A drives brand sells matched motor-and-drive sets to builders of towel-folding machines. The folding arms index all day in warm, linty air, with some splashing at wash-down. The brand needs a compact 750 W AC servo motor with its cables, which bolts to the machines' existing mounting and reports its shaft angle to the drive. It must start and stop quickly and carry a belt's side pull. A contract maker of electromechanical assemblies builds it. That maker has no clean room and no bench for calibrating position sensors.

| Need | Target or limit |
|---|---|
| Volume | 100,000 a year |
| Works cost | €90 at most, tooling apart |
| Torque | 2.39 N m continuous at 3,000 rpm; 7.16 N m peak |
| Top speed | 5,000 rpm |
| Drive | 230 V, three phases; 5.1 A continuous, 15.3 A peak; reads 17 bits by RS-485, 5 V |
| Shaft load | 245 N radial at the middle of the shaft end; 98 N axial, inward |
| Rotor inertia | at most 1.3 kg cm² |
| Bearing life | 20,000 h |
| Surroundings | 40 °C, on an aluminium plate; body to IP65 |
| Length behind mounting face | at most 155 mm |
| Reach to the side, from the axis | at most 60 mm |
| Mass | at most 3.4 kg |
| Mounting | 80 mm square flange, pilot 70 h7 x 3, four M6 bolts on a 90 mm circle, put in from the motor's side |
| Shaft end | 19 h6, 35 mm long, key 6 x 6 x 25, M6 thread 20 deep |
| Host's sockets | 2 x 2 at 4.2 mm pitch and 3 x 3 at 4.14 mm, about 300 mm from the body |
| Cable pull | 50 N must not reach the connections |

---

## What the folding arm asks

At 3,000 rpm, 2.39 N m is 750 W. The drive's currents set the winding: 2.39 / 5.1 = 0.47 N m/A, and the peak asks the same ratio. The belt pulls with 245 N, 17.5 mm in front of the mounting face.

## A body that the bolts can get past

The mounting bolts stand 45 mm from the axis. A plain 80 mm square body would cover them. A round body would clear them, but leaves no metal outside the seals for long screws. I choose four flats, each 51 mm wide, with the corners cut back to a 79 mm circle. A 10 mm bolt head then clears the body by 45 - 5 - 39.5 = 0.5 mm.

The housing is a 96.5 mm length of 6063 extrusion. A die-cast pot is the alternative, but 1 degree of draft over 96.5 mm is 1.7 mm on the radius, all to be bored away. The extrusion also brings the ways for the tie screws at no cost, which helps the €90. The bore is cut in one holding, so that both ends and the stator's seat share an axis.

Front shield, rear shield, encoder cover and seal carrier are die cast in A380, which the volume pays for. They have draft and cored hollows, and their fits and seating faces are turned. Four M3 x 108.5 screws clamp rear shield and housing to the front shield.

## Torque from a 40 mm rotor

On a 40 mm rotor with a 58.5 mm stack, rated torque needs an air-gap shear of 2.39 / (2π x 0.02² x 0.0585) = 16 kPa, which is reasonable for strong magnets and a potted winding. A 46 mm rotor could be a quarter shorter, but inertia grows with about the fourth power of the radius. It would come to about 1.6 kg cm², over the limit.

The stator has 12 slots and the rotor 10 poles. At 5,000 rpm the field alternates at 417 Hz, so the sheets are 0.35 mm thick, 167 of them. With 157, the hot motor would need 5.3 A for rated torque and give only 6.8 N m at the peak current. Ten more make that 5.3 x 157 / 167 = 5.0 A and 6.8 x 167 / 157 = 7.2 N m, at the price of magnet, copper and 3.5 mm of length. Separate tooth segments would wind more tightly, but their joints would have to line up round a gap of only 0.35 mm between rotor wrap and stator. A one-piece stamping has its bore cut in one stroke. The price is a 2.2 mm lane left between coils for the winding needle.

Each tooth carries 57 turns of 0.63 mm wire. Two parallel branches share the current, so a coil takes 2.55 A, or 8.2 A/mm². That is high for still air, so the winding is potted in filled epoxy to lead its heat to the housing.

Two sintered steel cores carry the magnets in two rows. Twelve slots and ten poles cog every 6 degrees, so the rows stand 3 degrees apart. A dog and a pocket in the cores' faces set that angle without a fixture. Glass tape binds the magnets, each of which pulls outward with 0.0053 x 0.0184 x 524² = 27 N at top speed.

## Holding the shaft against belt and heat

The bearing centres are 95 mm apart, and the belt pulls 29 mm in front of the first. The front bearing carries 245 x 124 / 95 = 320 N, the rear one 75 N. A 6204 in front is held both ways by shoulders and retaining rings. A 6202 at the rear floats, since the aluminium outgrows the steel by about 0.07 mm over that span when 60 K warmer.

A wave washer loads the pair with 110 N. That is 12 N more than the 98 N push. If friction in the rear seat eats that margin, the front bearing's retaining rings take the rest. With the washer's force, the front bearing's equivalent load is about 420 N. Against a rating of about 13 kN, fatigue life exceeds 100,000 h at 3,000 rpm. An O-ring in each seat keeps the outer ring from creeping when warm aluminium loosens. The bearings' own seals are non-contact, to save friction heat.

The shaft is C45. At the 19 mm retaining-ring groove, bending is 245 x 22 / 673 = 8 MPa. The groove's sharp corners may raise that fourfold, to 32 MPa, but C45 bears about 250 MPa in endless reversed bending.

## Shaft angle without a clean room

A bare disc and reading head would be cheaper, but need clean assembly and calibration. I buy a complete 17-bit encoder with its own bearings. Its hub is drawn onto a 1 in 10 taper, and a spring tether holds its body. The zero is written over the data line.

## Cables, water and lint

Sealed metal connectors on the body, with separate cables, would strain the cost. Fixed leads under moulded nylon outlets do the job with a rubber gasket and grommet each. A crimp ring on each jacket has a square flange that stands in grooved ribs, so a pull goes into the outlet. The earth core ends under the power outlet on a bare pad of the housing.

O-rings on the spigots are squeezed by 0.25 of 1.5 mm. The tie screws run outside them. A lip seal closes the shaft.

## Wired from the open rear

The rotor goes into the front shield, and the potted stator is guided over it. The phases are soldered to three posts while the rear is open. The power outlet is lowered over the finished wiring, then the rear shield goes on. The seal carrier closes the front, and the encoder and its cover follow. With the key out, the carrier unscrews from the front to change the lip seal. The cover lifts off far enough to unplug the encoder. A potted winding can't be repaired.

## Check against the brief

| Target | Verdict |
|---|---|
| Volume | served by dies, moulds and extrusion; the winding's cycle time has to be worked out |
| €90 | not costed; extrusion, one-piece sheets and fixed leads serve it; to be priced before release |
| 2.39 N m at 5.1 A | not shown: the estimate, 5.0 A when hot, is only 2% inside; a heat run must confirm it |
| 7.16 N m at 15.3 A | not shown: the estimate passes by only 1% when hot: 7.2 N m with magnets at 100 °C, 7.8 N m cold; to be tested, and the stack lengthened if it falls short |
| 5,000 rpm | to be tested; encoder rated for 6,000 |
| Drive and sensor interface | voltage and signals met; current as above |
| 245 N, 98 N | met: 32 of about 250 MPa in the shaft; 98 N against 110 N from the washer, with retaining rings behind it |
| Inertia | met, about 1.2 of 1.3 kg cm²: cores 0.45, magnets 0.36, shaft 0.22, the rest 0.18 |
| 20,000 h | fatigue met, over 100,000 h; grease life to be tested |
| 40 °C | to be tested; winding estimated at 104 °C |
| IP65 | body to be tested; plugs are unsealed |
| Length | met, 141.8 of 155 mm |
| Side reach | met, 53 of 60 mm over the outlets; about 58 mm if the signal lead is laid across the power outlet |
| Mass | met, 3.1 of 3.4 kg |
| Mounting, shaft end, sockets | sockets met, leads about 300 mm; mounting missed: the seal carrier stands 0.5 mm beyond the 3 mm pilot and must be shortened; shaft end missed: 35 mm long, but 19 h6 only over its first 29.5 mm |
| 50 N pull | to be tested; the crimp's grip on the jacket decides |

The shaft must keep 19 h6 up to the mounting face and run in a lip seal for 19 mm, whose fit in the carrier has to be worked out, and whose lip needs a thin sleeve to pass the keyway's edges uncut. A splash on the unsealed power plug could give a shock, so plugs and sockets must sit in a splash-proof box on the machine; its builder must say whether they do. The nitrile lip seal runs near its temperature limit and is a wearing part, so the one for 19 mm must be of fluororubber. There is no temperature sensor, so the drive's overload trip must protect the winding.

The model that follows still has the stepped shaft end and the long seal carrier, without the lip seal for 19 mm or its sleeve. That holds up its release, and so do the pricing, the tests and the builder's answer about the box.

design.py (build123d, millimetres) builds the pieces and their assembly, and ends with product, the parts list, where each made piece names the folder of its shop programs. Its other words: bodies: what moves as one, the first standing still; joins: how the copies of a body hold; joints: a tree, each at 0 in the pose drawn; loose: taken away before the rest moves; flexible: thin and springy; cables: drawn only; order: each copy with the way it comes from, and how far; show: about six seconds of the product at work; stands: false if it is held, hung or bolted down; mounted: what a wall, door or bench holds; set: formed after fitting; part_of: the larger machine; in_place: wound, tied or threaded where it sits; carries: the load of its use; yearly: how many are made in a year; spec: the ratings, loads, sizes and flows of such a product; drives: what moves each axis; tools: tool points with their payload. Part 1 of 2:

FILE: design.py
"""AC servo motor, 80 mm frame, 750 W, with optical encoder, two leads and a shipping cap.

The motor's own frame: z runs along the shaft from the mounting face to the rear, +x points to the outlets.
"""
from math import copysign, cos, radians, sin, tan

from build123d import *


# Mounting face and shaft end
FRAME = 80
FLANGE_T = 8
FLANGE_R = 6
PILOT_D = 69.985  # 70 h7
PILOT_H = 3
MOUNT_CIRCLE = 90
MOUNT_HOLE = 6.6
SHAFT_D = 18.993  # 19 h6
SHAFT_TIP = -35
SHAFT_FREE = 29.5
KEY_W = 6  # DIN 6885 A, 6 x 6; its round nose leads a hub's keyway in
KEYWAY_W = 5.985  # N9
KEY_L = 25
KEY_FLOOR = 6  # from the axis: 15.5 from the far side
TIP_THREAD = 6
TIP_THREAD_L = 20
TIP_CENTRE, STUB_CENTRE = 9.6, 5.3  # 60 degree seats as DIN 332-D, M6 and M3

# Body
LENGTH = 141.8
HOUSING_END = 104.5
SHIELD_END = 111.5
FLAT_W = 51
WAIST_D = 79
EDGE_R = 2
SCREW_OUT = 36  # body screws: from the axis toward a flat
SCREW_SIDE = 22  # and along that flat
PORT_D = 3.6  # ways for the tie screws
SHIELD_PIN = (37, 16.5)  # a spring pin in each end of the housing clocks its shield
SHIELD_PIN_D, SHIELD_PIN_L, SHIELD_PIN_HOLE, SHIELD_PIN_DEPTH = 2, 8, 2.2, 4.5
LABEL_L, LABEL_W, LABEL_T = 52, 29, 0.1
LABEL_Z = 73.5
AXIS_HEIGHT = FRAME / 2 + LABEL_T

# Fits and drafts
SPIGOT_PLAY = 0.04
GLUE = 0.03
LEAD_IN = 0.5
PLATE_DRAFT = 1.8
COVER_DRAFT = 1
CORE_DRAFT = 2
HUB_DRAFT = 3
POCKET_DRAFT = 5
PLASTIC_DRAFT = 1
RIB_DRAFT = 0.5
PITCH = {2: 0.4, 2.5: 0.45, 3: 0.5, 6: 1}
CLEAR = {2: 2.4, 2.5: 2.9, 3: 3.4}

# Spigots with their O-rings
FRONT_BORE = 72.5
REAR_BORE = 74.5
SPIGOT_L = 4.5
SPIGOT_WALL = 3.25
CORD = 1.5
FRONT_RING = 70
REAR_RING = 72
GROOVE_W = 2
GROOVE_FROM = 1.2

# Seal carrier
RECESS_D = 65
RECESS_Z = 2.5
CARRIER_FACE = -1.2
BOSS_D = 51.5
BOSS_Z = -3.5
BOSS_EDGE = 0.3
CARRIER_EASE = 0.3
CARRIER_HOLE = 22
CARRIER_SCREW_R = 29
CARRIER_SCREW_Z = 0.5
CARRIER_SINK = 5.3
CARRIER_THREAD_L = 5.2
SEAL_D, SEAL_W = 30, 5  # lip seal 20 x 30 x 5
SEAL_TRACK_D, SEAL_TRACK = 19.8, (-4, 1)  # hardened, and 0.2 under the bearing that passes over it
CARRIER_RING, CARRIER_GROOVE = 48, 1.15  # face O-ring inside the screws

# Bearings
FRONT_ID, FRONT_OD, FRONT_W = 20, 47, 14  # 6204
REAR_ID, REAR_OD, REAR_W = 15, 35, 11  # 6202
JOURNAL_OVER = 0.005  # k5
FRONT_SEAT_D = FRONT_OD - 0.02  # N7
FLOAT_PLAY = 0.02  # H7
FRONT_BEARING_Z = 4.5
FRONT_BEARING_END = FRONT_BEARING_Z + FRONT_W
FRONT_SHOULDER_D = 41
FRONT_HUB_D = 54
FRONT_HUB_END = 22
BORE_RING_T, BORE_GROOVE_D, BORE_GROOVE_W = 1.75, 49.5, 1.85  # DIN 472, 47
SHAFT_RING_T, SHAFT_GROOVE_D, SHAFT_GROOVE_W = 1.2, 19, 1.3  # DIN 471, 20
REAR_BEARING_Z = 101
REAR_HUB_D = 41
REAR_FLOOR = 114
REAR_HOLE = 16
REAR_WEB = (109, 112)
WAVE_H, WAVE_T = 2.4, 0.5  # 3 free and 2 fitted, for 110 N of preload; drawn between the two
# an O-ring in each seat keeps the outer ring from creeping round when the warm aluminium lets go of it
FRONT_CREEP_RING, FRONT_CREEP_GROOVE_D, FRONT_CREEP_GROOVE = 46.5, 49.4, (10.5, 12.5)
CREEP_RING, CREEP_GROOVE_D, CREEP_GROOVE = 34.5, 37.5, (102.5, 104.5)  # greased; the floating ring slides under 50 N

# Stator: 12 slots, 57 turns of 0.63 wire on each tooth, two parallel pairs of coils a phase, star, potted
SLOTS = 12
STATOR_D = 74
SHRINK = 0.095
STATOR_BORE = 41
SHEET = 0.35  # electrical steel, insulated on both faces as sold
SHEETS = 167
CORE_Z = 29
CORE_L = SHEETS * SHEET
CORE_END = CORE_Z + CORE_L
TOOTH_W = 5.5
TOOTH_ROOT = 33
TOOTH_NECK = 22.4
SLOT_MOUTH = 2.6
NEEDLE_LANE = 2.2  # three wires of 0.7 over the enamel, left free between two coils for a 1.7 needle
INDEX_W, INDEX_DEPTH = 3.2, 1.4
STATOR_PIN_D, STATOR_PIN_L, STATOR_PIN_X = 3, 4, -8  # under the power outlet
FILM_T, FILM_BEND, FILM_PROUD = 0.25, 0.3, 1.7
SLOT_LINER_L = CORE_L + 2 * FILM_PROUD
BOBBIN_D, REAR_BOBBIN_D = 71, 72
BOBBIN_PLAY = 0.1
BOBBIN_CROWN = 2.4
BOBBIN_H = 6.3
INDEX_PEG_L, INDEX_PEG_T = 2, 1
TERMINAL_R, TERMINAL_D, TERMINAL_L, TERMINAL_GRIP = 34.5, 1, 7.5, 0.05
TERMINAL_SEAT, TERMINAL_DEPTH, TERMINAL_BAY = 4, 2.8, 13.6
STUD_D, STUD_HEAD_D, STUD_HEAD_H = 1.6, 2.8, 0.8
STUD_ANGLES = (60, 120, 180, 240, 300)  # uneven, so that the board goes on one way only
COIL_BUILD = (2, 3.7)  # three layers at the tooth's neck, six at its root
WIRE_D = 0.7  # over the enamel
SEPARATOR_W, SEPARATOR_R = 9.5, 28.4
BOARD_T = 1.6
RING_BOARD_OD, RING_BOARD_ID = 73, 44
RING_BOARD_Z = CORE_END + BOBBIN_H
TERMINAL_HOLE, STUD_HOLE, POST_HOLE = 1.3, 1.85, 1.7
POST_R = 28.5
POST_ANGLES = {"U": -15, "V": -45, "W": 15}  # over the lanes between the coils
POTTING_Z, POTTING_HUB_GAP = 21.7, 0.6
POTTING_END = RING_BOARD_Z + BOARD_T + 1.5

# Rotor: 10 poles in two staggered rows
POLES = 10
ROTOR_D = 40
MAGNET_T, MAGNET_EDGE, MAGNET_L, MAGNET_ARC = 3, 1, 29.15, 32.5
STAGGER = 3
ROW_L = MAGNET_L + 0.15  # the balance plates bear on the cores, clear of the magnets
ROWS_END = CORE_Z + 2 * ROW_L
RIB_W, RIB_H = 0.8, 0.7
DOG_R, DOG_ANGLE, DOG_D, DOG_H, DOG_PLAY, DOG_DRAFT = 14, 72, 2.5, 1.2, 0.05, 10
WRAP_T = 0.15
CORE_BORE = 22
CORE_GRIP = 0.035
COLLAR_D = 25
PLATE_D, PLATE_T = 39, 2.28
PLATE_HOLES, PLATE_HOLE_D, PLATE_HOLE_R = 8, 2.5, 15.25
SEAT_END = 91
NECK_D = 19.5

# Encoder, a unit with its own bearings on a taper and a spring tether
ENCODER_Z, ENCODER_SEAT_D = 115.5, 66
STUB_D, STUB_TAPER = 9, 10  # 1 in 10
SHAFT_END = 124.5
STUB_THREAD_L = 9
HUB_D, HUB_Z, HUB_WEB, HUB_END = 14, 116.5, (125.5, 127.5), 134.5
HUB_COLLAR_D, HUB_COLLAR, HUB_PLAY = 22, (128.5, 129.5), 0.1
ENCODER_D, ENCODER_SPAN = 48, (117.5, 136.5)
TETHER_W, TETHER_T = 8, 0.3
EAR_R = 28
SOCKET_ANGLE, SOCKET_DEPTH, PLUG_PROUD, SOCKET_PITCH = 120, 3.2, 2.5, 1.25

# Outlets: x runs to the rear, z stands on the body
GASKET_T, GASKET_SET = 1.5, 1.2
STOP_WALL, STOP_PLAY = 0.85, 0.1  # collars round the screws limit the gaskets' squeeze
OUTLET_WALL = 1.6
LEAD_H = 5.3
POWER_D, FEEDBACK_D = 7.5, 5.5
CORE_D, SIGNAL_D = 1.9, 1
GROMMET_WALL, GROMMET_SQUEEZE, GROMMET_NECK, GROMMET_LIP = 0.6, 0.2, 1.9, 0.9
NOTCH_DRAFT = 2
CRIMP_X, CRIMP_T, CRIMP_L, CRIMP_WALL = 2.9, 1.2, 3.2, 0.6  # from the grommet's head
CRIMP_EAR, CRIMP_BITE, CRIMP_PLAY = 2.1, 0.4, 0.05  # beside and into the jacket
ANCHOR_CLEAR, ANCHOR_W, ANCHOR_BACK = 1.3, 2.2, 1.4  # ribs that hold the ears
POWER_Z = 90.5
POWER_FRONT, POWER_REAR = -14.5, 11.5
POWER_W, POWER_END_W, POWER_H, POWER_DRAFT = 25, 23, 11.5, 4
POWER_SCREWS = [(0, 8.3), (0, -8.3)]
POWER_SEAT = 7.1
WIRE_SLOT, WIRE_SLOT_L, WIRE_SLOT_W = (7.5, 4.2), 8.4, 5
EARTH_SPOT, EARTH_PAD_D, EARTH_PAD_DEPTH = (6.7, -6.5), 6.5, 0.2  # spot faced and left bare
LUG_T, LUG_OFFSET, LUG_BARREL, LUG_L, LOCK_WASHER_T = 0.8, 4.6, 3.2, 4.5, 0.4
FEEDBACK_Z = 131
FEEDBACK_L, FEEDBACK_W, FEEDBACK_H, FEEDBACK_DRAFT = 17, 25, 12, 2
FEEDBACK_SCREWS = [(-5, 9), (5, -9)]
FEEDBACK_SEAT = 8.3
FEEDBACK_LEAD_Y = -5.5
SIGNAL_HOLE = 11  # the encoder's plug passes it
LINER_WALL, LINER_PLAY, POWER_LINER_L, FEEDBACK_LINER_L = 0.9, 0.1, 2.7, 3.8

# Plugs: x runs from the lead to the tip
POWER_PITCH = 4.2  # Mini-Fit Jr.
FEEDBACK_PITCH = 4.14  # Mini-Universal Mate-N-Lok
PLUG_W = 13.4
PLUG_X = 18
CLAMP_L, CLAMP_W, CLAMP_H, CLAMP_LOW = 22, 18, 9, 6
CLAMP_SLOPE = (9, 17)
CLAMP_SCREW_X, CLAMP_SCREW_Y, CLAMP_SEAT = 5.5, 5.8, 4
CLAMP_BITE = 0.4  # of two ribs into the jacket
SLEEVE_WIDE, SLEEVE_L = 15, 26

ON_FLOOR = (Align.CENTER, Align.CENTER, Align.MIN)
FROM_LEFT = (Align.MIN, Align.CENTER, Align.CENTER)


def slope(angle):
    return tan(radians(angle))


def polar(r, angle):
    return r * cos(radians(angle)), r * sin(radians(angle))


def quartered(x, y):
    return [(x, y), (-y, x), (-x, -y), (y, -x)]


TIE_SCREWS = quartered(SCREW_OUT, -SCREW_SIDE)
COVER_SCREWS = quartered(SCREW_OUT, SCREW_SIDE)
MOUNT_HOLES = quartered(*polar(MOUNT_CIRCLE / 2, 45))
CARRIER_SCREWS = [polar(CARRIER_SCREW_R, 120 * k) for k in range(3)]
EAR_SCREWS = [(0, EAR_R), (0, -EAR_R)]
TEETH = [360 / SLOTS * k for k in range(SLOTS)]
HALF_SLOT = 180 / SLOTS
STUD_PLACES = [polar(TERMINAL_R, angle) for angle in STUD_ANGLES]
TERMINAL_PLACES = [polar(TERMINAL_R, angle + side * HALF_SLOT / 2) for angle in TEETH for side in (-1, 1)]
POST_PLACES = [polar(POST_R, angle) for angle in POST_ANGLES.values()]
POWER_WAYS = quartered(POWER_PITCH / 2, POWER_PITCH / 2)
FEEDBACK_WAYS = [(FEEDBACK_PITCH * j, FEEDBACK_PITCH * k) for j, k in ((-1, -1), (0, -1), (-1, 1), (1, 0), (1, 1))]


def half_section(*corners, rounded=(), radius=1):
    """An outline of (radius, z) corners to revolve; the corners whose numbers are given are rounded."""
    with BuildSketch(Plane.XZ) as section:
        Polygon(*corners, align=None)
        if rounded:
            fillet([section.vertices().sort_by_distance(corners[k])[0] for k in rounded], radius)
    return section.sketch


def ring_section(inner_d, outer_d, z0, z1):
    return half_section((inner_d / 2, z0), (outer_d / 2, z0), (outer_d / 2, z1), (inner_d / 2, z1))


def spigot_corners(bore, face, way):
    """The outside of a spigot that stands on a face, from its root to its end."""
    r, end = (bore - SPIGOT_PLAY) / 2, face + way * SPIGOT_L
    return [(r, face), (r, end - way * LEAD_IN), (r - LEAD_IN, end)]


def groove_span(face, way):
    return sorted((face + way * GROOVE_FROM, face + way * (GROOVE_FROM + GROOVE_W)))


def drill_depth(d, thread):
    return thread + 2 * PITCH[d]


def tapped_hole(d, thread, point=140):
    """A blind tapped hole that runs down from z = 0."""
    core, depth = (d - PITCH[d]) / 2, drill_depth(d, thread)
    with BuildPart() as hole:
        revolve(half_section((0, 0), (d / 2, 0), (d / 2, -thread), (core, -thread), (core, -depth),
                             (0, -depth - core * slope(90 - point / 2))), Axis.Z)
    return hole.part


def pin_hole(d):
    """A blind drilled hole for a shield pin that runs down from z = 0."""
    with BuildPart() as hole:
        revolve(half_section((0, 0), (d / 2, 0), (d / 2, -SHIELD_PIN_DEPTH), (0, -SHIELD_PIN_DEPTH - d / 2 * slope(20))), Axis.Z)
    return hole.part


def body_outline():
    """Four flats, with the corners recessed for the mounting bolts."""
    with BuildSketch() as outline:
        Rectangle(FRAME, FLAT_W)
        Rectangle(FLAT_W, FRAME)
        Circle(WAIST_D / 2)
        fillet(outline.vertices(), EDGE_R)
    return outline.sketch


# ---------------------------------------------------------------- body

TIE_THREAD_L = 5.8
TIE_L, TIE_ROLLED, TIE_SHANK = 108.5, 12, 2.68


def make_front_shield():
    spigot_end, floor = FLANGE_T + SPIGOT_L, RECESS_Z + 3.5
    hub, rim = FRONT_HUB_D / 2, FRONT_BORE / 2 - SPIGOT_WALL
    with BuildPart() as shield:
        with BuildSketch(Plane.XY.offset(FLANGE_T)):
            RectangleRounded(FRAME, FRAME, FLANGE_R)
        extrude(amount=-FLANGE_T, taper=PLATE_DRAFT)
        # pilot
        revolve(half_section((0, -PILOT_H), (PILOT_D / 2 - LEAD_IN, -PILOT_H), (PILOT_D / 2, LEAD_IN - PILOT_H),
                             (PILOT_D / 2, 0), (0, 0)), Axis.Z)
        # spigot, cored ring and bearing hub
        revolve(half_section((0, FLANGE_T), *spigot_corners(FRONT_BORE, FLANGE_T, 1), (hub + 2, spigot_end),
                             (hub + 2, FRONT_HUB_END), (0, FRONT_HUB_END)), Axis.Z)
        revolve(half_section((hub + (FRONT_HUB_END - floor) * slope(HUB_DRAFT), floor),
                             (rim - (spigot_end - floor) * slope(POCKET_DRAFT), floor), (rim, spigot_end),
                             (rim, FRONT_HUB_END), (hub, FRONT_HUB_END), rounded=(0, 1)), Axis.Z, mode=Mode.SUBTRACT)
        revolve(ring_section(FRONT_RING, FRONT_BORE, *groove_span(FLANGE_T, 1)), Axis.Z, mode=Mode.SUBTRACT)
        # bosses for the carrier screws
        with BuildSketch(Plane.XY.offset(floor - 1)):
            with PolarLocations(CARRIER_SCREW_R + 1, 3):
                Rectangle(8, 7)
        extrude(amount=6, taper=POCKET_DRAFT)
        # carrier recess, shoulder and bearing seat
        revolve(half_section((0, -PILOT_H), (RECESS_D / 2 + 0.3, -PILOT_H), (RECESS_D / 2, 0.3 - PILOT_H),
                             (RECESS_D / 2, RECESS_Z), (FRONT_SHOULDER_D / 2, RECESS_Z),
                             (FRONT_SHOULDER_D / 2, FRONT_BEARING_Z), (FRONT_SEAT_D / 2, FRONT_BEARING_Z),
                             (FRONT_SEAT_D / 2, FRONT_HUB_END - LEAD_IN), (FRONT_SEAT_D / 2 + LEAD_IN, FRONT_HUB_END),
                             (0, FRONT_HUB_END)), Axis.Z, mode=Mode.SUBTRACT)
        revolve(ring_section(0, BORE_GROOVE_D, FRONT_BEARING_END, FRONT_BEARING_END + BORE_GROOVE_W), Axis.Z,
                mode=Mode.SUBTRACT)
        revolve(ring_section(0, FRONT_CREEP_GROOVE_D, *FRONT_CREEP_GROOVE), Axis.Z, mode=Mode.SUBTRACT)
        with Locations((*SHIELD_PIN, FLANGE_T)):
            add(pin_hole(SHIELD_PIN_HOLE), mode=Mode.SUBTRACT)
        with Locations(*MOUNT_HOLES):
            Hole(MOUNT_HOLE / 2)
            Cone(MOUNT_HOLE / 2 + 0.3, MOUNT_HOLE / 2, 0.3, align=ON_FLOOR, mode=Mode.SUBTRACT)
        with Locations(*[(x, y, FLANGE_T) for x, y in TIE_SCREWS]):
            add(tapped_hole(3, TIE_THREAD_L, point=180), mode=Mode.SUBTRACT)
        with Locations(*[Location((x, y, RECESS_Z), (180, 0, 0)) for x, y in CARRIER_SCREWS]):
            add(tapped_hole(2.5, CARRIER_THREAD_L), mode=Mode.SUBTRACT)
    return shield.part


def make_seal_carrier():
    rim, boss, ring = (RECESS_D - SPIGOT_PLAY) / 2, BOSS_D / 2, CARRIER_RING / 2
    with BuildPart() as carrier:
        revolve(half_section((CARRIER_HOLE / 2, BOSS_Z), (boss - BOSS_EDGE, BOSS_Z), (boss, BOSS_Z + BOSS_EDGE), (boss, CARRIER_FACE),
                             (rim - CARRIER_EASE, CARRIER_FACE), (rim, CARRIER_FACE + 4 * CARRIER_EASE),
                             (rim, RECESS_Z - LEAD_IN), (rim - LEAD_IN, RECESS_Z), (SEAL_D / 2 + LEAD_IN, RECESS_Z),
                             (SEAL_D / 2, RECESS_Z - LEAD_IN), (SEAL_D / 2, RECESS_Z - SEAL_W),
                             (CARRIER_HOLE / 2, RECESS_Z - SEAL_W)), Axis.Z)
        # cored from behind
        revolve(half_section((SEAL_D / 2 + 2.5, RECESS_Z), (SEAL_D / 2 + 3, BOSS_Z + 2.5), (ring - 2.2, BOSS_Z + 2.5),
                             (ring - 1.7, RECESS_Z), rounded=(1, 2)), Axis.Z, mode=Mode.SUBTRACT)
        # O-ring groove
        revolve(half_section((ring - 0.15, RECESS_Z), (ring, RECESS_Z - CARRIER_GROOVE), (ring + GROOVE_W, RECESS_Z - CARRIER_GROOVE),
                             (ring + GROOVE_W + 0.15, RECESS_Z), rounded=(1, 2), radius=0.5), Axis.Z, mode=Mode.SUBTRACT)
        with Locations(*[Location((x, y, CARRIER_FACE), (180, 0, 0)) for x, y in CARRIER_SCREWS]):
            CounterBoreHole(CLEAR[2.5] / 2, CARRIER_SINK / 2, CARRIER_SCREW_Z - CARRIER_FACE)
    return carrier.part


HOUSING_BORE = [(REAR_BORE / 2 + 0.35, HOUSING_END), (REAR_BORE / 2, HOUSING_END - 1), (REAR_BORE / 2, CORE_END + 1),
                (STATOR_D / 2, CORE_END), (STATOR_D / 2, CORE_Z), (FRONT_BORE / 2, CORE_Z),
                (FRONT_BORE / 2, FLANGE_T + 1), (FRONT_BORE / 2 + 0.35, FLANGE_T)]


def make_housing():
    with BuildPart() as housing:
        with BuildSketch(Plane.XY.offset(FLANGE_T)):
            add(body_outline())
            with Locations(*TIE_SCREWS, *COVER_SCREWS):
                Circle(PORT_D / 2, mode=Mode.SUBTRACT)
        extrude(amount=HOUSING_END - FLANGE_T)
        revolve(half_section((0, HOUSING_END), *HOUSING_BORE, (0, FLANGE_T)), Axis.Z, mode=Mode.SUBTRACT)
        with Locations(Location((*SHIELD_PIN, FLANGE_T), (180, 0, 0)), Location((*SHIELD_PIN, HOUSING_END))):
            add(pin_hole(SHIELD_PIN_D), mode=Mode.SUBTRACT)
        # wire slot, M2.5 holes, the stator pin's hole and the earth's M3 hole and pad under the power outlet
        with BuildSketch(POWER_FACE):
            with Locations(WIRE_SLOT):
                SlotOverall(WIRE_SLOT_L, WIRE_SLOT_W, rotation=90)
            with Locations(*POWER_SCREWS):
                Circle(2.5 / 2)
            with Locations((STATOR_PIN_X, 0)):
                Circle(STATOR_PIN_D / 2)
            with Locations(EARTH_SPOT):
                Circle(3 / 2)
        extrude(amount=-6, mode=Mode.SUBTRACT)
        with BuildSketch(POWER_FACE):
            with Locations(EARTH_SPOT):
                Circle(EARTH_PAD_D / 2)
        extrude(amount=-EARTH_PAD_DEPTH, mode=Mode.SUBTRACT)
    return housing.part


def rear_shield_body():
    hub, rim = REAR_HUB_D / 2, REAR_BORE / 2 - SPIGOT_WALL
    with BuildPart() as shield:
        with BuildSketch(Plane.XY.offset(HOUSING_END)):
            add(body_outline())
        extrude(amount=SHIELD_END - HOUSING_END, taper=PLATE_DRAFT)
        # on each side a spigot with its groove, and a cored ring
        for face, way, floor in ((HOUSING_END, -1, REAR_WEB[0]), (SHIELD_END, 1, REAR_WEB[1])):
            end = face + way * SPIGOT_L
            lean = abs(end - floor) * slope(POCKET_DRAFT)
            revolve(half_section((0, face), *spigot_corners(REAR_BORE, face, way), (0, end)), Axis.Z)
            revolve(ring_section(REAR_RING, REAR_BORE, *groove_span(face, way)), Axis.Z, mode=Mode.SUBTRACT)
            revolve(half_section((hub, end), (hub + lean, floor), (rim - lean, floor), (rim, end), rounded=(1, 2)),
                    Axis.Z, mode=Mode.SUBTRACT)
        # pads for the encoder's tether
        with BuildSketch(Plane.XY.offset(SHIELD_END)):
            with PolarLocations((hub + rim) / 2, 2, 90):
                Rectangle(rim - hub + 2, 8)
        extrude(amount=SPIGOT_L, taper=POCKET_DRAFT)
    return shield.part


def make_rear_shield():
    front, seat = HOUSING_END - SPIGOT_L, (REAR_OD + FLOAT_PLAY) / 2
    with BuildPart() as shield:
        add(rear_shield_body())
        # floating bearing seat, and the faced seat of the encoder
        revolve(half_section((0, front), (seat + LEAD_IN, front), (seat, front + LEAD_IN), (seat, REAR_FLOOR),
                             (REAR_HOLE / 2, REAR_FLOOR), (REAR_HOLE / 2, ENCODER_Z), (0, ENCODER_Z)), Axis.Z,
                mode=Mode.SUBTRACT)
        revolve(ring_section(0, CREEP_GROOVE_D, *CREEP_GROOVE), Axis.Z, mode=Mode.SUBTRACT)
        revolve(ring_section(0, ENCODER_SEAT_D, ENCODER_Z, SHIELD_END + SPIGOT_L), Axis.Z, mode=Mode.SUBTRACT)
        with BuildSketch(Plane.XY.offset(front)):
            with Locations(*TIE_SCREWS):
                Circle(CLEAR[3] / 2)
            with Locations(*COVER_SCREWS, *EAR_SCREWS):
                Circle(3 / 2)
            with Locations(SHIELD_PIN):
                Circle(SHIELD_PIN_HOLE / 2)
        extrude(amount=ENCODER_Z - front, mode=Mode.SUBTRACT)
    return shield.part


COVER_WALL = 2.5
COVER_CAST_BORE = 73.5
COVER_BORE_L = 5.5
NOTCH_L = 5
COVER_SEAT = 137.3
COVER_PIN_D, COVER_PIN_L = 4.4, 16  # cores in the corners
TIE_NOTCH_R, COVER_NOTCH_R = 3.5, 4.8


def corner_notches(side, radius):
    """Four notches round the body screws on one side of the flats, open to the corners."""
    size = 14
    with BuildSketch() as notches:
        with Locations(*quartered(SCREW_OUT - radius + size / 2, side * (SCREW_SIDE - radius + size / 2))):
            RectangleRounded(size, size, radius)
    return notches.sketch


def cover_skin():
    with BuildPart() as skin:
        with BuildSketch(Plane.XY.offset(SHIELD_END)):
            add(body_outline())
        extrude(amount=LENGTH - SHIELD_END, taper=COVER_DRAFT)
        fillet(skin.edges().group_by(Axis.Z)[-1], 1)
    return skin.part


def cover_casting():
    floor, mouth = LENGTH - COVER_WALL, COVER_CAST_BORE / 2
    with BuildPart() as cover:
        add(cover_skin())
        revolve(half_section((0, SHIELD_END), (mouth, SHIELD_END), (mouth - (floor - SHIELD_END) * slope(CORE_DRAFT), floor),
                             (0, floor), rounded=(2,), radius=3), Axis.Z, mode=Mode.SUBTRACT)
        # notches over the tie screws' heads, and seats for the cover's own screws
        with BuildSketch(Plane.XY.offset(SHIELD_END)):
            add(corner_notches(-1, TIE_NOTCH_R))
        extrude(amount=NOTCH_L, taper=POCKET_DRAFT, mode=Mode.SUBTRACT)
        with BuildSketch(Plane.XY.offset(LENGTH)):
            add(corner_notches(1, COVER_NOTCH_R))
        extrude(amount=COVER_SEAT - LENGTH, taper=POCKET_DRAFT, mode=Mode.SUBTRACT)
        with Locations(*[(x, y, SHIELD_END) for x, y in COVER_SCREWS], *[(x, y, SHIELD_END + NOTCH_L) for x, y in TIE_SCREWS]):
            Cone(COVER_PIN_D / 2, COVER_PIN_D / 2 - COVER_PIN_L * slope(2.5), COVER_PIN_L, align=ON_FLOOR, mode=Mode.SUBTRACT)
    return cover.part


def make_encoder_cover():
    with BuildPart() as cover:
        add(cover_casting())
        revolve(half_section((0, SHIELD_END), (REAR_BORE / 2 + 0.35, SHIELD_END), (REAR_BORE / 2, SHIELD_END + 1),
                             (REAR_BORE / 2, SHIELD_END + COVER_BORE_L), (0, SHIELD_END + COVER_BORE_L)), Axis.Z,
                mode=Mode.SUBTRACT)
        with Locations(*[(x, y, COVER_SEAT) for x, y in COVER_SCREWS]):
            Hole(CLEAR[3] / 2)
        # wire hole and M3 holes under the feedback outlet
        with BuildSketch(FEEDBACK_FACE.offset(1)):
            Circle(SIGNAL_HOLE / 2)
            with Locations(*FEEDBACK_SCREWS):
                Circle(3 / 2)
        extrude(amount=-10, mode=Mode.SUBTRACT)
    return cover.part


def make_tie_screw():
    """M3 with an ISO 4762 head; the shank keeps the diameter that the thread is rolled from."""
    with BuildPart() as screw:
        add(make_cap_screw(TIE_L))
        revolve(ring_section(TIE_SHANK, 4, TIE_ROLLED - TIE_L, 0), Axis.Z, mode=Mode.SUBTRACT)
    return screw.part


def make_label():
    with BuildPart() as label:
        with BuildSketch():
            RectangleRounded(LABEL_L, LABEL_W, 1)
        extrude(amount=LABEL_T)
    return label.part


# ---------------------------------------------------------------- stator

def slot_corners():
    """One slot along +x, from one side of its mouth round to the other."""
    neck, root = (Vector(x, -TOOTH_W / 2).rotate(Axis.Z, HALF_SLOT) for x in (TOOTH_NECK, TOOTH_ROOT))
    side = [(STATOR_BORE / 2 + 0.9, SLOT_MOUTH / 2), (neck.X, neck.Y), (root.X, root.Y)]
    return [*[(x, -y) for x, y in side], (TOOTH_ROOT / cos(radians(HALF_SLOT)), 0), *side[::-1]]


def stator_slot():
    inside, mouth = STATOR_BORE / 2 - 1, SLOT_MOUTH / 2
    with BuildSketch() as slot:
        Polygon((inside, -mouth), *slot_corners(), (inside, mouth), align=None)
        fillet(slot.vertices(), 0.25)
    return slot.sketch


def make_stator_lamination():
    with BuildPart() as lamination:
        with BuildSketch():
            Circle((STATOR_D + SHRINK) / 2)
            Circle(STATOR_BORE / 2, mode=Mode.SUBTRACT)
            with PolarLocations(0, SLOTS, HALF_SLOT):
                add(stator_slot(), mode=Mode.SUBTRACT)
            # one notch clocks the sheets in the stacking fixture, and guides the stack over the housing's pin
            with Locations((STATOR_D / 2, 0)):
                RectangleRounded(2 * INDEX_DEPTH, INDEX_W, 0.3, mode=Mode.SUBTRACT)
        extrude(amount=SHEET)
    return lamination.part


def make_slot_liner():
    """Creased film that lines one slot and stands out at both ends of the core."""
    corners = slot_corners()
    with BuildPart() as liner:
        with BuildSketch():
            with BuildLine():
                FilletPolyline(*corners, radius=FILM_BEND + FILM_T)
                offset(amount=FILM_T, side=Side.LEFT)
            make_face()
        extrude(amount=SLOT_LINER_L / 2, both=True)
    return liner.part


WIRE_BEND = BOBBIN_CROWN - FILM_PROUD
COIL_SPAN = (TOOTH_NECK + FILM_T, TOOTH_ROOT - FILM_T - FILM_BEND)


def bobbin_body(outside_d):
    """A ring that lies on the core's end face, at z = 0, with a saddle and an inner cheek on each tooth."""
    bore, neck, half = STATOR_BORE / 2 + 0.3, TOOTH_NECK - BOBBIN_PLAY, TOOTH_W / 2 - BOBBIN_PLAY
    with BuildPart() as tooth:
        with BuildSketch(Plane.YZ.offset(neck - 0.7)) as saddle:
            Trapezoid(2 * half, BOBBIN_CROWN, 90 - PLASTIC_DRAFT, align=(Align.CENTER, Align.MIN))
            fillet(saddle.vertices().group_by(Axis.Y)[-1], WIRE_BEND)
        extrude(amount=TOOTH_ROOT - neck + 1.5)
        with BuildSketch():
            Polygon((bore, -half - 0.8), (neck - 0.6, -half - 0.8), (neck, -half - 0.1), (neck, half + 0.1),
                    (neck - 0.6, half + 0.8), (bore, half + 0.8), align=None)
        extrude(amount=BOBBIN_CROWN + COIL_BUILD[0] + 0.5, taper=PLASTIC_DRAFT)
    with BuildPart() as bobbin:
        Cone(outside_d / 2, outside_d / 2 - BOBBIN_H * slope(PLASTIC_DRAFT), BOBBIN_H, align=ON_FLOOR)
        with BuildSketch():
            RegularPolygon(TOOTH_ROOT + BOBBIN_PLAY, SLOTS, major_radius=False, rotation=HALF_SLOT)
        extrude(amount=BOBBIN_H, taper=-PLASTIC_DRAFT, mode=Mode.SUBTRACT)
        with PolarLocations(0, SLOTS):
            add(tooth.part)
    return bobbin.part


def make_front_bobbin():
    with BuildPart() as bobbin:
        add(bobbin_body(BOBBIN_D))
    return bobbin.part


def terminal_bobbin():
    """The same ring with seats for the terminal pins, and a peg for the stack's notch."""
    peg = STATOR_D / 2 - INDEX_DEPTH + BOBBIN_PLAY
    with BuildPart() as bobbin:
        add(bobbin_body(REAR_BOBBIN_D))
        # bays in which the needle circles the pins
        with BuildSketch(Plane.XY.offset(TERMINAL_SEAT)):
            with PolarLocations(TERMINAL_R, SLOTS, HALF_SLOT):
                Rectangle(7, TERMINAL_BAY)
        extrude(amount=BOBBIN_H, taper=-PLASTIC_DRAFT, mode=Mode.SUBTRACT)
        with BuildSketch(Plane.XY.offset(TERMINAL_SEAT)):
            with Locations(*TERMINAL_PLACES):
                Circle((TERMINAL_D - TERMINAL_GRIP) / 2)
        extrude(amount=-TERMINAL_DEPTH, mode=Mode.SUBTRACT)
        for length, height in ((2 * INDEX_PEG_T, INDEX_PEG_L), (INDEX_PEG_T, -INDEX_PEG_L)):
            with BuildSketch():
                with Locations((peg + INDEX_PEG_T, 0)):
                    Rectangle(length, INDEX_W - 2 * BOBBIN_PLAY, align=(Align.MAX, Align.CENTER))
            extrude(amount=height)
    return bobbin.part


def make_rear_bobbin():
    """Its studs are melted over the board."""
    with BuildPart() as bobbin:
        add(terminal_bobbin())
        for z, d, height in ((BOBBIN_H, STUD_D, BOARD_T), (BOBBIN_H + BOARD_T, STUD_HEAD_D, STUD_HEAD_H)):
            with BuildSketch(Plane.XY.offset(z)):
                with Locations(*STUD_PLACES):
                    Circle(d / 2)
            extrude(amount=height)
    return bobbin.part


def make_terminal_pin():
    """Its barbs aren't drawn"""
    r = TERMINAL_D / 2
    with BuildPart() as pin:
        revolve(half_section((0, 0), (r - 0.2, 0), (r, 0.3), (r, TERMINAL_L - 0.5), (r - 0.3, TERMINAL_L), (0, TERMINAL_L)), Axis.Z)
    return pin.part


COIL_WINDOW = CORE_L + 2 * BOBBIN_CROWN


def coil_block():
    """A coil's outside, with its start and finish wrapped three times round their pins."""
    lane, seat = NEEDLE_LANE / cos(radians(HALF_SLOT)), CORE_L / 2 + TERMINAL_SEAT
    with BuildPart() as block:
        for x, build in zip(COIL_SPAN, COIL_BUILD):
            with BuildSketch(Plane.YZ.offset(x)):
                RectangleRounded(2 * x * slope(HALF_SLOT) - lane, COIL_WINDOW + 2 * build, WIRE_BEND + build)
        loft(ruled=True)
        with Locations(*[(x, y, seat) for x, y in TERMINAL_PLACES[:2]]):
            Cylinder(TERMINAL_D / 2 + WIRE_D, 3 * WIRE_D, align=ON_FLOOR)
        with BuildSketch(Plane.YZ.offset(TERMINAL_PLACES[0][0])):
            with Locations(*[(y, seat + WIRE_D) for _, y in TERMINAL_PLACES[:2]]):
                Circle(WIRE_D / 2)
        extrude(amount=-3)
    return block.part


def make_coil():
    """Layers of 13, 13, 13, 9, 6 and 3 turns as one body that fills their room"""
    with BuildPart() as coil:
        add(coil_block())
        with BuildSketch(Plane.YZ.offset(TOOTH_NECK)):
            RectangleRounded(TOOTH_W + 2 * FILM_T, COIL_WINDOW, WIRE_BEND)
        extrude(amount=TOOTH_ROOT - TOOTH_NECK, mode=Mode.SUBTRACT)
        with Locations(*TERMINAL_PLACES[:2]):
            Hole(TERMINAL_D / 2 + GLUE)
    return coil.part


def make_phase_separator():
    with BuildPart() as separator:
        with BuildSketch():
            RectangleRounded(SEPARATOR_W, SLOT_LINER_L, 1)
        extrude(amount=FILM_T)
    return separator.part


def make_connection_board():
    with BuildPart() as board:
        with BuildSketch():
            Circle(RING_BOARD_OD / 2)
            Circle(RING_BOARD_ID / 2, mode=Mode.SUBTRACT)
            for places, d in ((TERMINAL_PLACES, TERMINAL_HOLE), (STUD_PLACES, STUD_HOLE), (POST_PLACES, POST_HOLE)):
                with Locations(*places):
                    Circle(d / 2, mode=Mode.SUBTRACT)
        extrude(amount=BOARD_T)
    return board.part


def make_solder_post():
    """Its tail stands out under the board, where it is soldered before the board goes on."""
    tail, end = 0.75, -BOARD_T - 0.9
    with BuildPart() as post:
        revolve(half_section((0, end), (tail, end), (tail, 0), (1.2, 0), (1.2, 0.6), (0.8, 0.6), (0.8, 3.6),
                             (1.4, 3.6), (1.4, 4.3), (0, 4.3)), Axis.Z)
    return post.part


def make_potting():
    """Resin, cast under vacuum between the housing and a mandrel: only the three posts stand out of it.

    It covers the end turns by 1 and the board by 1.5, and fills lanes and slot mouths.
    What seeps between the turns and behind the liners isn't drawn
    """
    bore, ring, hub, inside = STATOR_BORE / 2, BOBBIN_D / 2 - 0.5, FRONT_HUB_D / 2 + POTTING_HUB_GAP, FRONT_HUB_END + POTTING_HUB_GAP
    front, rear = CORE_Z - FILM_PROUD - BOBBIN_PLAY, CORE_END + FILM_PROUD + BOBBIN_PLAY
    with BuildPart() as potting:
        revolve(half_section((bore, inside), (hub, inside), (hub + inside - POTTING_Z, POTTING_Z), (FRONT_BORE / 2, POTTING_Z),
                             (FRONT_BORE / 2, CORE_Z), (ring, CORE_Z), (ring, front), (bore, front)), Axis.Z)
        revolve(half_section((bore, rear), (ring, rear), (ring, CORE_END), (STATOR_D / 2, CORE_END), (REAR_BORE / 2, CORE_END + 1),
                             (REAR_BORE / 2, POTTING_END), (bore, POTTING_END)), Axis.Z)
        with BuildSketch(Plane.XY.offset(front)):
            with PolarLocations(bore + BOBBIN_PLAY, SLOTS, HALF_SLOT):
                with Locations((0, FILM_T / 2)):
                    Rectangle(TOOTH_ROOT + 0.4 - bore, NEEDLE_LANE - FILM_T - 2 * GLUE, align=(Align.MIN, Align.CENTER))
        extrude(amount=rear - front)
        # the plugs that shut the housing's threads leave room for the screws' tips
        for places, d, depth in ((POWER_SCREWS, 2.5, 4.4), ([EARTH_SPOT], 3, 3.6)):
            with BuildSketch(POWER_FACE):
                with Locations(*places):
                    Circle(d / 2 + 0.1)
            extrude(amount=-depth, mode=Mode.SUBTRACT)
        # what lies in it
        with Locations(Location((0, 0, CORE_Z), (180, 0, 0))):
            add(make_front_bobbin(), mode=Mode.SUBTRACT)
        with Locations((0, 0, CORE_END)):
            add(make_rear_bobbin(), mode=Mode.SUBTRACT)
        with Locations((0, 0, CORE_Z + CORE_L / 2)), PolarLocations(0, SLOTS):
            add(coil_block(), mode=Mode.SUBTRACT)
        revolve(ring_section(RING_BOARD_ID, RING_BOARD_OD, RING_BOARD_Z, RING_BOARD_Z + BOARD_T), Axis.Z, mode=Mode.SUBTRACT)
        with Locations(*[(x, y, CORE_END + TERMINAL_SEAT - TERMINAL_DEPTH) for x, y in TERMINAL_PLACES]):
            Cylinder(TERMINAL_D / 2, TERMINAL_L, align=ON_FLOOR, mode=Mode.SUBTRACT)
        with Locations(*[(x, y, RING_BOARD_Z + BOARD_T) for x, y in POST_PLACES]):
            add(make_solder_post(), mode=Mode.SUBTRACT)
    return potting.part


def make_earth_lug():
    """A flag terminal: its barrel lies beside the ring, along x."""
    with BuildPart() as lug:
        with BuildSketch():
            Circle(2.75)
            Rectangle(LUG_L, LUG_OFFSET, align=(Align.CENTER, Align.MIN))
            Circle(1.6, mode=Mode.SUBTRACT)
        extrude(amount=LUG_T)
        with Locations((0, LUG_OFFSET, LUG_BARREL / 2 + 0.1)):
            Cylinder(LUG_BARREL / 2, LUG_L, rotation=(0, 90, 0))
            Cylinder(CORE_D / 2, LUG_L, rotation=(0, 90, 0), mode=Mode.SUBTRACT)
    return lug.part


# ---------------------------------------------------------------- rotor

def stub_corner(z):
    """Where the encoder's taper stands at that z."""
    return (STUB_D - (z - ENCODER_Z) / STUB_TAPER) / 2, z


FRONT_JOURNAL, REAR_JOURNAL, CORE_SEAT = FRONT_ID + JOURNAL_OVER, REAR_ID + JOURNAL_OVER, CORE_BORE + CORE_GRIP
SHOULDER_Z, COLLAR_END = SHAFT_TIP + SHAFT_FREE, CORE_Z - PLATE_T
SHAFT_FRONT = [(SHAFT_D / 2 - LEAD_IN, SHAFT_TIP), (SHAFT_D / 2, SHAFT_TIP + LEAD_IN), (SHAFT_D / 2, SHOULDER_Z),
               *((SEAL_TRACK_D / 2, z) for z in SEAL_TRACK), (FRONT_JOURNAL / 2, SEAL_TRACK[1] + LEAD_IN),
               (FRONT_JOURNAL / 2, FRONT_BEARING_END), (COLLAR_D / 2, FRONT_BEARING_END)]
STUB = [stub_corner(SHAFT_END - 0.3), stub_corner(ENCODER_Z)]
SHAFT_REAR = [(STUB[0][0] - 0.3, SHAFT_END), *STUB,
              (REAR_JOURNAL / 2 - LEAD_IN, ENCODER_Z), (REAR_JOURNAL / 2, ENCODER_Z - 1), (REAR_JOURNAL / 2, REAR_BEARING_Z),
              (NECK_D / 2, REAR_BEARING_Z), (NECK_D / 2, SEAT_END + 3), (CORE_SEAT / 2, SEAT_END),
              (CORE_SEAT / 2, COLLAR_END), (COLLAR_D / 2, COLLAR_END)]


def centre_depth(d):
    return d / 2 / slope(30)


def keyway_outline():
    """Open at the shaft's tip, which is at x = 0, and round at the inner end."""
    with BuildSketch() as outline:
        Rectangle(KEY_L - KEY_W / 2, KEYWAY_W, align=(Align.MIN, Align.CENTER))
        with Locations((KEY_L - KEY_W / 2, 0)):
            Circle(KEYWAY_W / 2)
    return outline.sketch


KEY_SEAT = Plane((KEY_FLOOR, 0, SHAFT_TIP), x_dir=(0, 0, 1), z_dir=(1, 0, 0))


def make_shaft():
    with BuildPart() as shaft:
        revolve(half_section((0, SHAFT_TIP), *SHAFT_FRONT, *SHAFT_REAR[::-1], (0, SHAFT_END)), Axis.Z)
        revolve(ring_section(SHAFT_GROOVE_D, COLLAR_D, FRONT_BEARING_Z - SHAFT_GROOVE_W, FRONT_BEARING_Z), Axis.Z,
                mode=Mode.SUBTRACT)
        with BuildSketch(KEY_SEAT):
            add(keyway_outline())
        extrude(amount=KEY_W, mode=Mode.SUBTRACT)
        # a tapped centre in each end
        for end, d, thread, centre in ((Location((0, 0, SHAFT_TIP), (180, 0, 0)), TIP_THREAD, TIP_THREAD_L, TIP_CENTRE),
                                       (Location((0, 0, SHAFT_END)), 3, STUB_THREAD_L, STUB_CENTRE)):
            with Locations(end):
                add(tapped_hole(d, thread), mode=Mode.SUBTRACT)
                Cone(0, centre / 2, centre_depth(centre), align=(Align.CENTER, Align.CENTER, Align.MAX), mode=Mode.SUBTRACT)
    return shaft.part


def make_key():
    with BuildPart() as key:
        with BuildSketch():
            with Locations((KEY_L / 2, 0)):
                SlotOverall(KEY_L, KEY_W)
        extrude(amount=KEY_W)
        chamfer(key.edges().group_by(Axis.Z)[-1] + key.edges().group_by(Axis.Z)[0], 0.3)
    return key.part


MAGNET_SEAT = ROTOR_D / 2 - MAGNET_T


def make_rotor_core():
    """One row's back iron, with ribs that space the magnets. Two of them, dog in pocket, stand at the stagger."""
    with BuildPart() as core:
        with BuildSketch():
            Circle(MAGNET_SEAT - GLUE)
            with PolarLocations(MAGNET_SEAT, POLES, 180 / POLES):
                RectangleRounded(2 * RIB_H, RIB_W, 0.25)
        extrude(amount=ROW_L)
        bore = CORE_BORE / 2
        revolve(half_section((0, 0), (bore + LEAD_IN, 0), (bore, LEAD_IN), (bore, ROW_L - LEAD_IN), (bore + LEAD_IN, ROW_L),
                             (0, ROW_L)), Axis.Z, mode=Mode.SUBTRACT)
        with BuildSketch(Plane.XY.offset(ROW_L)):
            with Locations(polar(DOG_R, STAGGER / 2 + DOG_ANGLE)):
                Circle(DOG_D / 2)
        extrude(amount=DOG_H, taper=DOG_DRAFT)
        with BuildSketch(Plane.XY.offset(ROW_L)):
            with Locations(polar(DOG_R, STAGGER / 2 - DOG_ANGLE)):
                Circle(DOG_D / 2 + DOG_PLAY)
        extrude(amount=-DOG_H - 0.3, taper=DOG_DRAFT, mode=Mode.SUBTRACT)
    return core.part


def magnet_crown(angle=0):
    """Edge, top and edge of the magnet at that angle."""
    edge = MAGNET_SEAT + MAGNET_EDGE
    return polar(edge, angle - MAGNET_ARC / 2), polar(ROTOR_D / 2, angle), polar(edge, angle + MAGNET_ARC / 2)


def make_magnet():
    with BuildPart() as magnet:
        with BuildSketch():
            with BuildLine():
                crown = ThreePointArc(*magnet_crown())
                seat = CenterArc((0, 0), MAGNET_SEAT, -MAGNET_ARC / 2, MAGNET_ARC)
                Line(crown @ 0, seat @ 0)
                Line(crown @ 1, seat @ 1)
            make_face()
        extrude(amount=MAGNET_L)
    return magnet.part


def make_rotor_wrap():
    """Glass tape over one row of magnets; its resin fills the valleys."""
    with BuildPart() as wrap:
        with BuildSketch():
            Circle(ROTOR_D / 2 + WRAP_T)
            with BuildLine():
                for k in range(POLES):
                    crown = ThreePointArc(*magnet_crown(360 / POLES * k))
                    Line(crown @ 1, magnet_crown(360 / POLES * (k + 1))[0])
            make_face(mode=Mode.SUBTRACT)
        extrude(amount=MAGNET_L)
    return wrap.part


def make_balance_plate():
    with BuildPart() as plate:
        with BuildSketch():
            Circle(PLATE_D / 2)
            Circle(CORE_BORE / 2, mode=Mode.SUBTRACT)
            with PolarLocations(PLATE_HOLE_R, PLATE_HOLES):
                Circle(PLATE_HOLE_D / 2, mode=Mode.SUBTRACT)
        extrude(amount=PLATE_T)
    return plate.part


CAP_L, CAP_WALL, CAP_DRAFT = 32.2, 1.1, 0.55
CAP_BRIM_D, CAP_BRIM_T = 36, 1.2
CAP_RIDGE, CAP_RIDGE_W = 15, 9
CAP_DIMPLE_D, CAP_DIMPLE = 2, 0.25
CAP_GRIP = 0.4  # the soft wall stretches over the shaft's tip
CAP_Z = SHAFT_TIP + CAP_L - CAP_WALL


def cap_outline(inset):
    """The cap's section at its mouth, round the shaft and over the key."""
    mouth = (SHAFT_D - CAP_GRIP) / 2 + (CAP_L - CAP_WALL) * slope(CAP_DRAFT) + CAP_WALL
    with BuildSketch() as outline:
        Circle(mouth - inset)
        Rectangle(CAP_RIDGE - inset, CAP_RIDGE_W - 2 * inset, align=(Align.MIN, Align.CENTER))
        roots, tips = outline.vertices().group_by(Axis.X)[-2:]
        fillet(tips, 1.7 - inset)
        fillet([outline.vertices().sort_by_distance(root)[0] for root in roots], 1 + inset)
    return outline.sketch


def cap_body(inset):
    length = CAP_L - inset
    with BuildPart() as body:
        loft([cap_outline(inset), Pos(0, 0, length) * cap_outline(inset + length * slope(CAP_DRAFT))], ruled=True)
    return body.part


def make_shaft_cap():
    with BuildPart() as cap:
        add(cap_body(0))
        fillet(cap.edges().group_by(Axis.Z)[-1], 1)
        with BuildSketch(Plane.XY.offset(CAP_L)):
            Circle(CAP_DIMPLE_D / 2)
        extrude(amount=-CAP_DIMPLE, taper=45, mode=Mode.SUBTRACT)
        # brim with a raised rim
        brim = CAP_BRIM_D / 2
        revolve(half_section((0, 0), (brim, 0), (brim - 0.1, CAP_BRIM_T + 0.4), (brim - 1.1, CAP_BRIM_T + 0.4),
                             (brim - 1.4, CAP_BRIM_T), (SHAFT_D / 2 + 2.2, CAP_BRIM_T), (SHAFT_D / 2, CAP_BRIM_T + 2.2),
                             (0, CAP_BRIM_T + 2.2)), Axis.Z)
        add(cap_body(CAP_WALL), mode=Mode.SUBTRACT)
        Cone(FRONT_ID / 2 + 0.6, SHAFT_D / 2, 2, align=ON_FLOOR, mode=Mode.SUBTRACT)  # lead-in
    return cap.part


# ---------------------------------------------------------------- encoder

SOCKET_FRAME = Rot(0, 0, SOCKET_ANGLE) * Pos(ENCODER_D / 2, 0, FEEDBACK_Z)


def make_encoder_hub():
    """The unit's turning part. The centre screw draws it onto the taper, clear of the shaft's end."""
    hub, collar, (web, seat), (mouth, _) = HUB_D / 2, HUB_COLLAR_D / 2, HUB_WEB, stub_corner(HUB_Z)
    with BuildPart() as turning:
        revolve(half_section((hub, HUB_Z), (hub, HUB_COLLAR[0]), *((collar, z) for z in HUB_COLLAR), (hub, HUB_COLLAR[1]),
                             (hub, HUB_END), (hub / 2, HUB_END), (hub / 2, seat), (CLEAR[3] / 2, seat), (CLEAR[3] / 2, web),
                             stub_corner(web), stub_corner(HUB_Z + 0.3), (mouth + 0.3, HUB_Z)), Axis.Z)
    return turning.part


def make_encoder_body():
    """The unit's fixed part, with its tether and keyed socket; bearings, disc, lamp and boards lie inside."""
    base, r = ENCODER_SPAN[0], ENCODER_D / 2
    bends = [(r - 8, base), (r - 1, base), (r + 0.8, ENCODER_Z + TETHER_T), (EAR_R + TETHER_W / 2, ENCODER_Z + TETHER_T)]
    with BuildPart() as body:
        revolve(ring_section(HUB_D + HUB_PLAY, ENCODER_D, *ENCODER_SPAN), Axis.Z)
        chamfer(body.edges().filter_by(GeomType.CIRCLE).group_by(Axis.Z)[-1].sort_by(SortBy.RADIUS)[-1], 0.8)
        revolve(ring_section(0, HUB_COLLAR_D + HUB_PLAY, HUB_COLLAR[0] - HUB_PLAY, HUB_COLLAR[1] + HUB_PLAY), Axis.Z, mode=Mode.SUBTRACT)
        with BuildSketch(Plane.YZ):
            Polygon(*[(y, z - TETHER_T) for y, z in bends], *bends[::-1], align=None)
            mirror(about=Plane.YZ)
        extrude(amount=TETHER_W / 2, both=True)
        with Locations(*[(x, y, ENCODER_Z) for x, y in EAR_SCREWS]):
            Hole(CLEAR[3] / 2)
        with Locations(SOCKET_FRAME):
            add(make_encoder_plug(), mode=Mode.SUBTRACT)
    return body.part


def make_encoder_plug():
    """Its five poles stand in a row along z."""
    with BuildPart() as plug:
        with BuildSketch(Plane.YZ.offset(PLUG_PROUD)):
            Rectangle(2.6, 7.5)
            with Locations((1.3, 0)):
                Rectangle(1, 3)  # key
        extrude(amount=-PLUG_PROUD - SOCKET_DEPTH)
    return plug.part

# ---------------------------------------------------------------- outlets

POWER_FACE = Plane((FRAME / 2, 0, POWER_Z), x_dir=(0, 0, 1), z_dir=(1, 0, 0))
FEEDBACK_FACE = Plane((FRAME / 2 - (FEEDBACK_Z - SHIELD_END) * slope(COVER_DRAFT), 0, FEEDBACK_Z),
                      x_dir=(-slope(COVER_DRAFT), 0, 1), z_dir=(1, 0, slope(COVER_DRAFT)))


def power_outline(inset=0):
    front, rear, end, middle = POWER_FRONT + inset, POWER_REAR - inset, POWER_END_W / 2 - inset, POWER_W / 2 - inset
    with BuildSketch() as outline:
        Polygon((front, -end), (0, -middle), (rear, -end), (rear, end), (0, middle), (front, end), align=None)
        fillet(outline.vertices().filter_by(lambda corner: abs(corner.X) > 1), 1.8 - inset / 2)
        fillet(outline.vertices().filter_by(lambda corner: abs(corner.X) < 1), 20)
    return outline.sketch


def feedback_outline(inset=0):
    with BuildSketch() as outline:
        RectangleRounded(FEEDBACK_L - 2 * inset, FEEDBACK_W - 2 * inset, 2.5 - inset)
    return outline.sketch


# the middle of each grommet's foot, behind its head
POWER_ENTRY, FEEDBACK_ENTRY = (POWER_FRONT + 0.2, 0), (0.1 - FEEDBACK_L / 2, FEEDBACK_LEAD_Y)


def arch_outline(radius):
    """Round over the lead and open downward, so that an outlet is lowered over the finished wiring."""
    spread = LEAD_H * slope(NOTCH_DRAFT)
    with BuildSketch() as arch:
        with BuildLine():
            Polyline((-radius, LEAD_H), (-radius - spread, 0), (radius + spread, 0), (radius, LEAD_H))
            CenterArc((0, LEAD_H), radius, 0, 180)
        make_face()
    return arch.sketch


def lead_notch(entry, lead_d):
    with BuildPart() as notch:
        with BuildSketch(Plane.YZ.offset(entry[0] - 1)):
            with Locations((entry[1], 0)):
                add(arch_outline(lead_d / 2 + GROMMET_WALL))
        extrude(amount=CRIMP_X + 1)
    return notch.part


def ear_ribs(entry, lead_d, top):
    """Two grooved ribs hold the crimp ring's ears from the front and from behind"""
    x, y = entry
    with BuildPart() as ribs:
        with BuildSketch(Plane.XY.offset(top)):
            with Locations(*[(x, y + side * (lead_d / 2 + ANCHOR_CLEAR + ANCHOR_W / 2)) for side in (-1, 1)]):
                Rectangle(CRIMP_X + CRIMP_T + ANCHOR_BACK, ANCHOR_W, align=(Align.MIN, Align.CENTER))
            with Locations((x + CRIMP_X + CRIMP_T / 2, y)):
                Rectangle(CRIMP_T + CRIMP_PLAY, lead_d + 2 * (CRIMP_EAR + CRIMP_PLAY), mode=Mode.SUBTRACT)
        extrude(amount=-top, taper=RIB_DRAFT)
    return ribs.part


def power_room():
    """The power outlet's inside, between two screw columns"""
    with BuildPart() as room:
        extrude(power_outline(OUTLET_WALL), POWER_H - OUTLET_WALL, taper=POWER_DRAFT)
        with BuildSketch(Plane.XY.offset(POWER_H)):
            for x, y in POWER_SCREWS:
                SlotCenterPoint((x, 1.5 * y), (x, y), 8)
        extrude(amount=-POWER_H, taper=PLASTIC_DRAFT, mode=Mode.SUBTRACT)
        add(ear_ribs(POWER_ENTRY, POWER_D, POWER_H), mode=Mode.SUBTRACT)
    return room.part


def feedback_room():
    """The feedback outlet's inside, between two screw columns"""
    with BuildPart() as room:
        extrude(feedback_outline(OUTLET_WALL), FEEDBACK_H - OUTLET_WALL, taper=FEEDBACK_DRAFT)
        extrude(feedback_corners(4.6), -FEEDBACK_H, taper=PLASTIC_DRAFT, mode=Mode.SUBTRACT)
        add(ear_ribs(FEEDBACK_ENTRY, FEEDBACK_D, FEEDBACK_H), mode=Mode.SUBTRACT)
    return room.part


def feedback_corners(radius):
    """Two corners of the feedback outlet's top, round its screws."""
    with BuildSketch(Plane.XY.offset(FEEDBACK_H)) as corners:
        with Locations(*[(x + copysign(3, x), y + copysign(3, y)) for x, y in FEEDBACK_SCREWS]):
            RectangleRounded(2 * radius + 6, 2 * radius + 6, radius)
    return corners.sketch


def make_power_outlet():
    with BuildPart() as outlet:
        extrude(power_outline(), POWER_H, taper=POWER_DRAFT)
        fillet(outlet.edges().group_by(Axis.Z)[-1], 0.6)
        add(power_room(), mode=Mode.SUBTRACT)
        # screw seats, open to the sides
        with BuildSketch(Plane.XY.offset(POWER_H)):
            for x, y in POWER_SCREWS:
                SlotCenterPoint((x, 1.5 * y), (x, y), 6)
        extrude(amount=POWER_SEAT - POWER_H, taper=PLASTIC_DRAFT, mode=Mode.SUBTRACT)
        # stop collars and screw holes
        with Locations(*[(x, y, -GASKET_SET) for x, y in POWER_SCREWS]):
            Cylinder(CLEAR[2.5] / 2 + STOP_WALL, GASKET_SET, align=ON_FLOOR)
            Cone(CLEAR[2.5] / 2, CLEAR[2.5] / 2 - 0.1, GASKET_SET + POWER_SEAT, align=ON_FLOOR, mode=Mode.SUBTRACT)
        add(lead_notch(POWER_ENTRY, POWER_D), mode=Mode.SUBTRACT)
    return outlet.part


def make_feedback_outlet():
    with BuildPart() as outlet:
        extrude(feedback_outline(), FEEDBACK_H, taper=FEEDBACK_DRAFT)
        fillet(outlet.edges().group_by(Axis.Z)[-1], 0.8)
        add(feedback_room(), mode=Mode.SUBTRACT)
        # screw seats, open to two corners
        extrude(feedback_corners(3.3), FEEDBACK_SEAT - FEEDBACK_H, taper=PLASTIC_DRAFT, mode=Mode.SUBTRACT)
        # stop collars and screw holes
        with Locations(*[(x, y, -GASKET_SET) for x, y in FEEDBACK_SCREWS]):
            Cylinder(CLEAR[3] / 2 + STOP_WALL, GASKET_SET, align=ON_FLOOR)
            Cone(CLEAR[3] / 2, CLEAR[3] / 2 - 0.1, GASKET_SET + FEEDBACK_SEAT, align=ON_FLOOR, mode=Mode.SUBTRACT)
        add(lead_notch(FEEDBACK_ENTRY, FEEDBACK_D), mode=Mode.SUBTRACT)
    return outlet.part


def make_power_gasket():
    with BuildPart() as gasket:
        with BuildSketch():
            add(power_outline())
            with Locations(*POWER_SCREWS):
                Circle(CLEAR[2.5] / 2 + STOP_WALL + STOP_PLAY, mode=Mode.SUBTRACT)
            # a window for the earth lug and its core
            with Locations(EARTH_SPOT):
                Circle(EARTH_PAD_D / 2, mode=Mode.SUBTRACT)
                with Locations((-1.4, LUG_OFFSET - 0.3)):
                    RectangleRounded(LUG_L + 3.5, LUG_BARREL + 0.9, 0.5, mode=Mode.SUBTRACT)
        extrude(amount=GASKET_T)
        # a collar lines the wire slot
        with BuildSketch():
            with Locations(WIRE_SLOT):
                SlotOverall(WIRE_SLOT_L - LINER_PLAY, WIRE_SLOT_W - LINER_PLAY, rotation=90)
        extrude(amount=-POWER_LINER_L)
        with BuildSketch():
            with Locations(WIRE_SLOT):
                SlotOverall(WIRE_SLOT_L - 2 * LINER_WALL, WIRE_SLOT_W - 2 * LINER_WALL, rotation=90)
        extrude(amount=POWER_LINER_L, both=True, mode=Mode.SUBTRACT)
    return gasket.part


def make_feedback_gasket():
    with BuildPart() as gasket:
        with BuildSketch():
            add(feedback_outline())
            with Locations(*FEEDBACK_SCREWS):
                Circle(CLEAR[3] / 2 + STOP_WALL + STOP_PLAY, mode=Mode.SUBTRACT)
        extrude(amount=GASKET_T)
        # a collar lines the wire hole
        with Locations((0, 0, -FEEDBACK_LINER_L)):
            Cylinder((SIGNAL_HOLE - LINER_PLAY) / 2, FEEDBACK_LINER_L, align=ON_FLOOR)
            Hole(SIGNAL_HOLE / 2 - LINER_WALL)
    return gasket.part


def grommet_body(lead_d):
    """Its head lies outside the outlet's wall, before x = 0, and its lip inside.

    The notch squeezes its neck onto the lead, and its foot onto the gasket
    """
    r, neck = lead_d / 2, lead_d / 2 + GROMMET_WALL + GROMMET_SQUEEZE
    with BuildPart() as grommet:
        with BuildSketch(Plane.YZ):
            add(arch_outline(neck))
        extrude(amount=GROMMET_NECK)
        with BuildSketch(Plane.YZ.offset(GROMMET_NECK)) as lip:
            Rectangle(lead_d + 2 * ANCHOR_CLEAR - 0.2, LEAD_H + neck, align=(Align.CENTER, Align.MIN))
            fillet(lip.vertices().group_by(Axis.Y)[-1], 2)
        extrude(amount=GROMMET_LIP)
        with BuildSketch(Plane.YZ):
            with Locations((0, LEAD_H)):
                Circle(r + 1.4)
        extrude(amount=-0.8, taper=14)
        with Locations((0, 0, LEAD_H)):
            Cylinder(r, 2 * CRIMP_X, rotation=(0, 90, 0), mode=Mode.SUBTRACT)
    return grommet.part


def make_power_grommet():
    return grommet_body(POWER_D)


def make_feedback_grommet():
    return grommet_body(FEEDBACK_D)
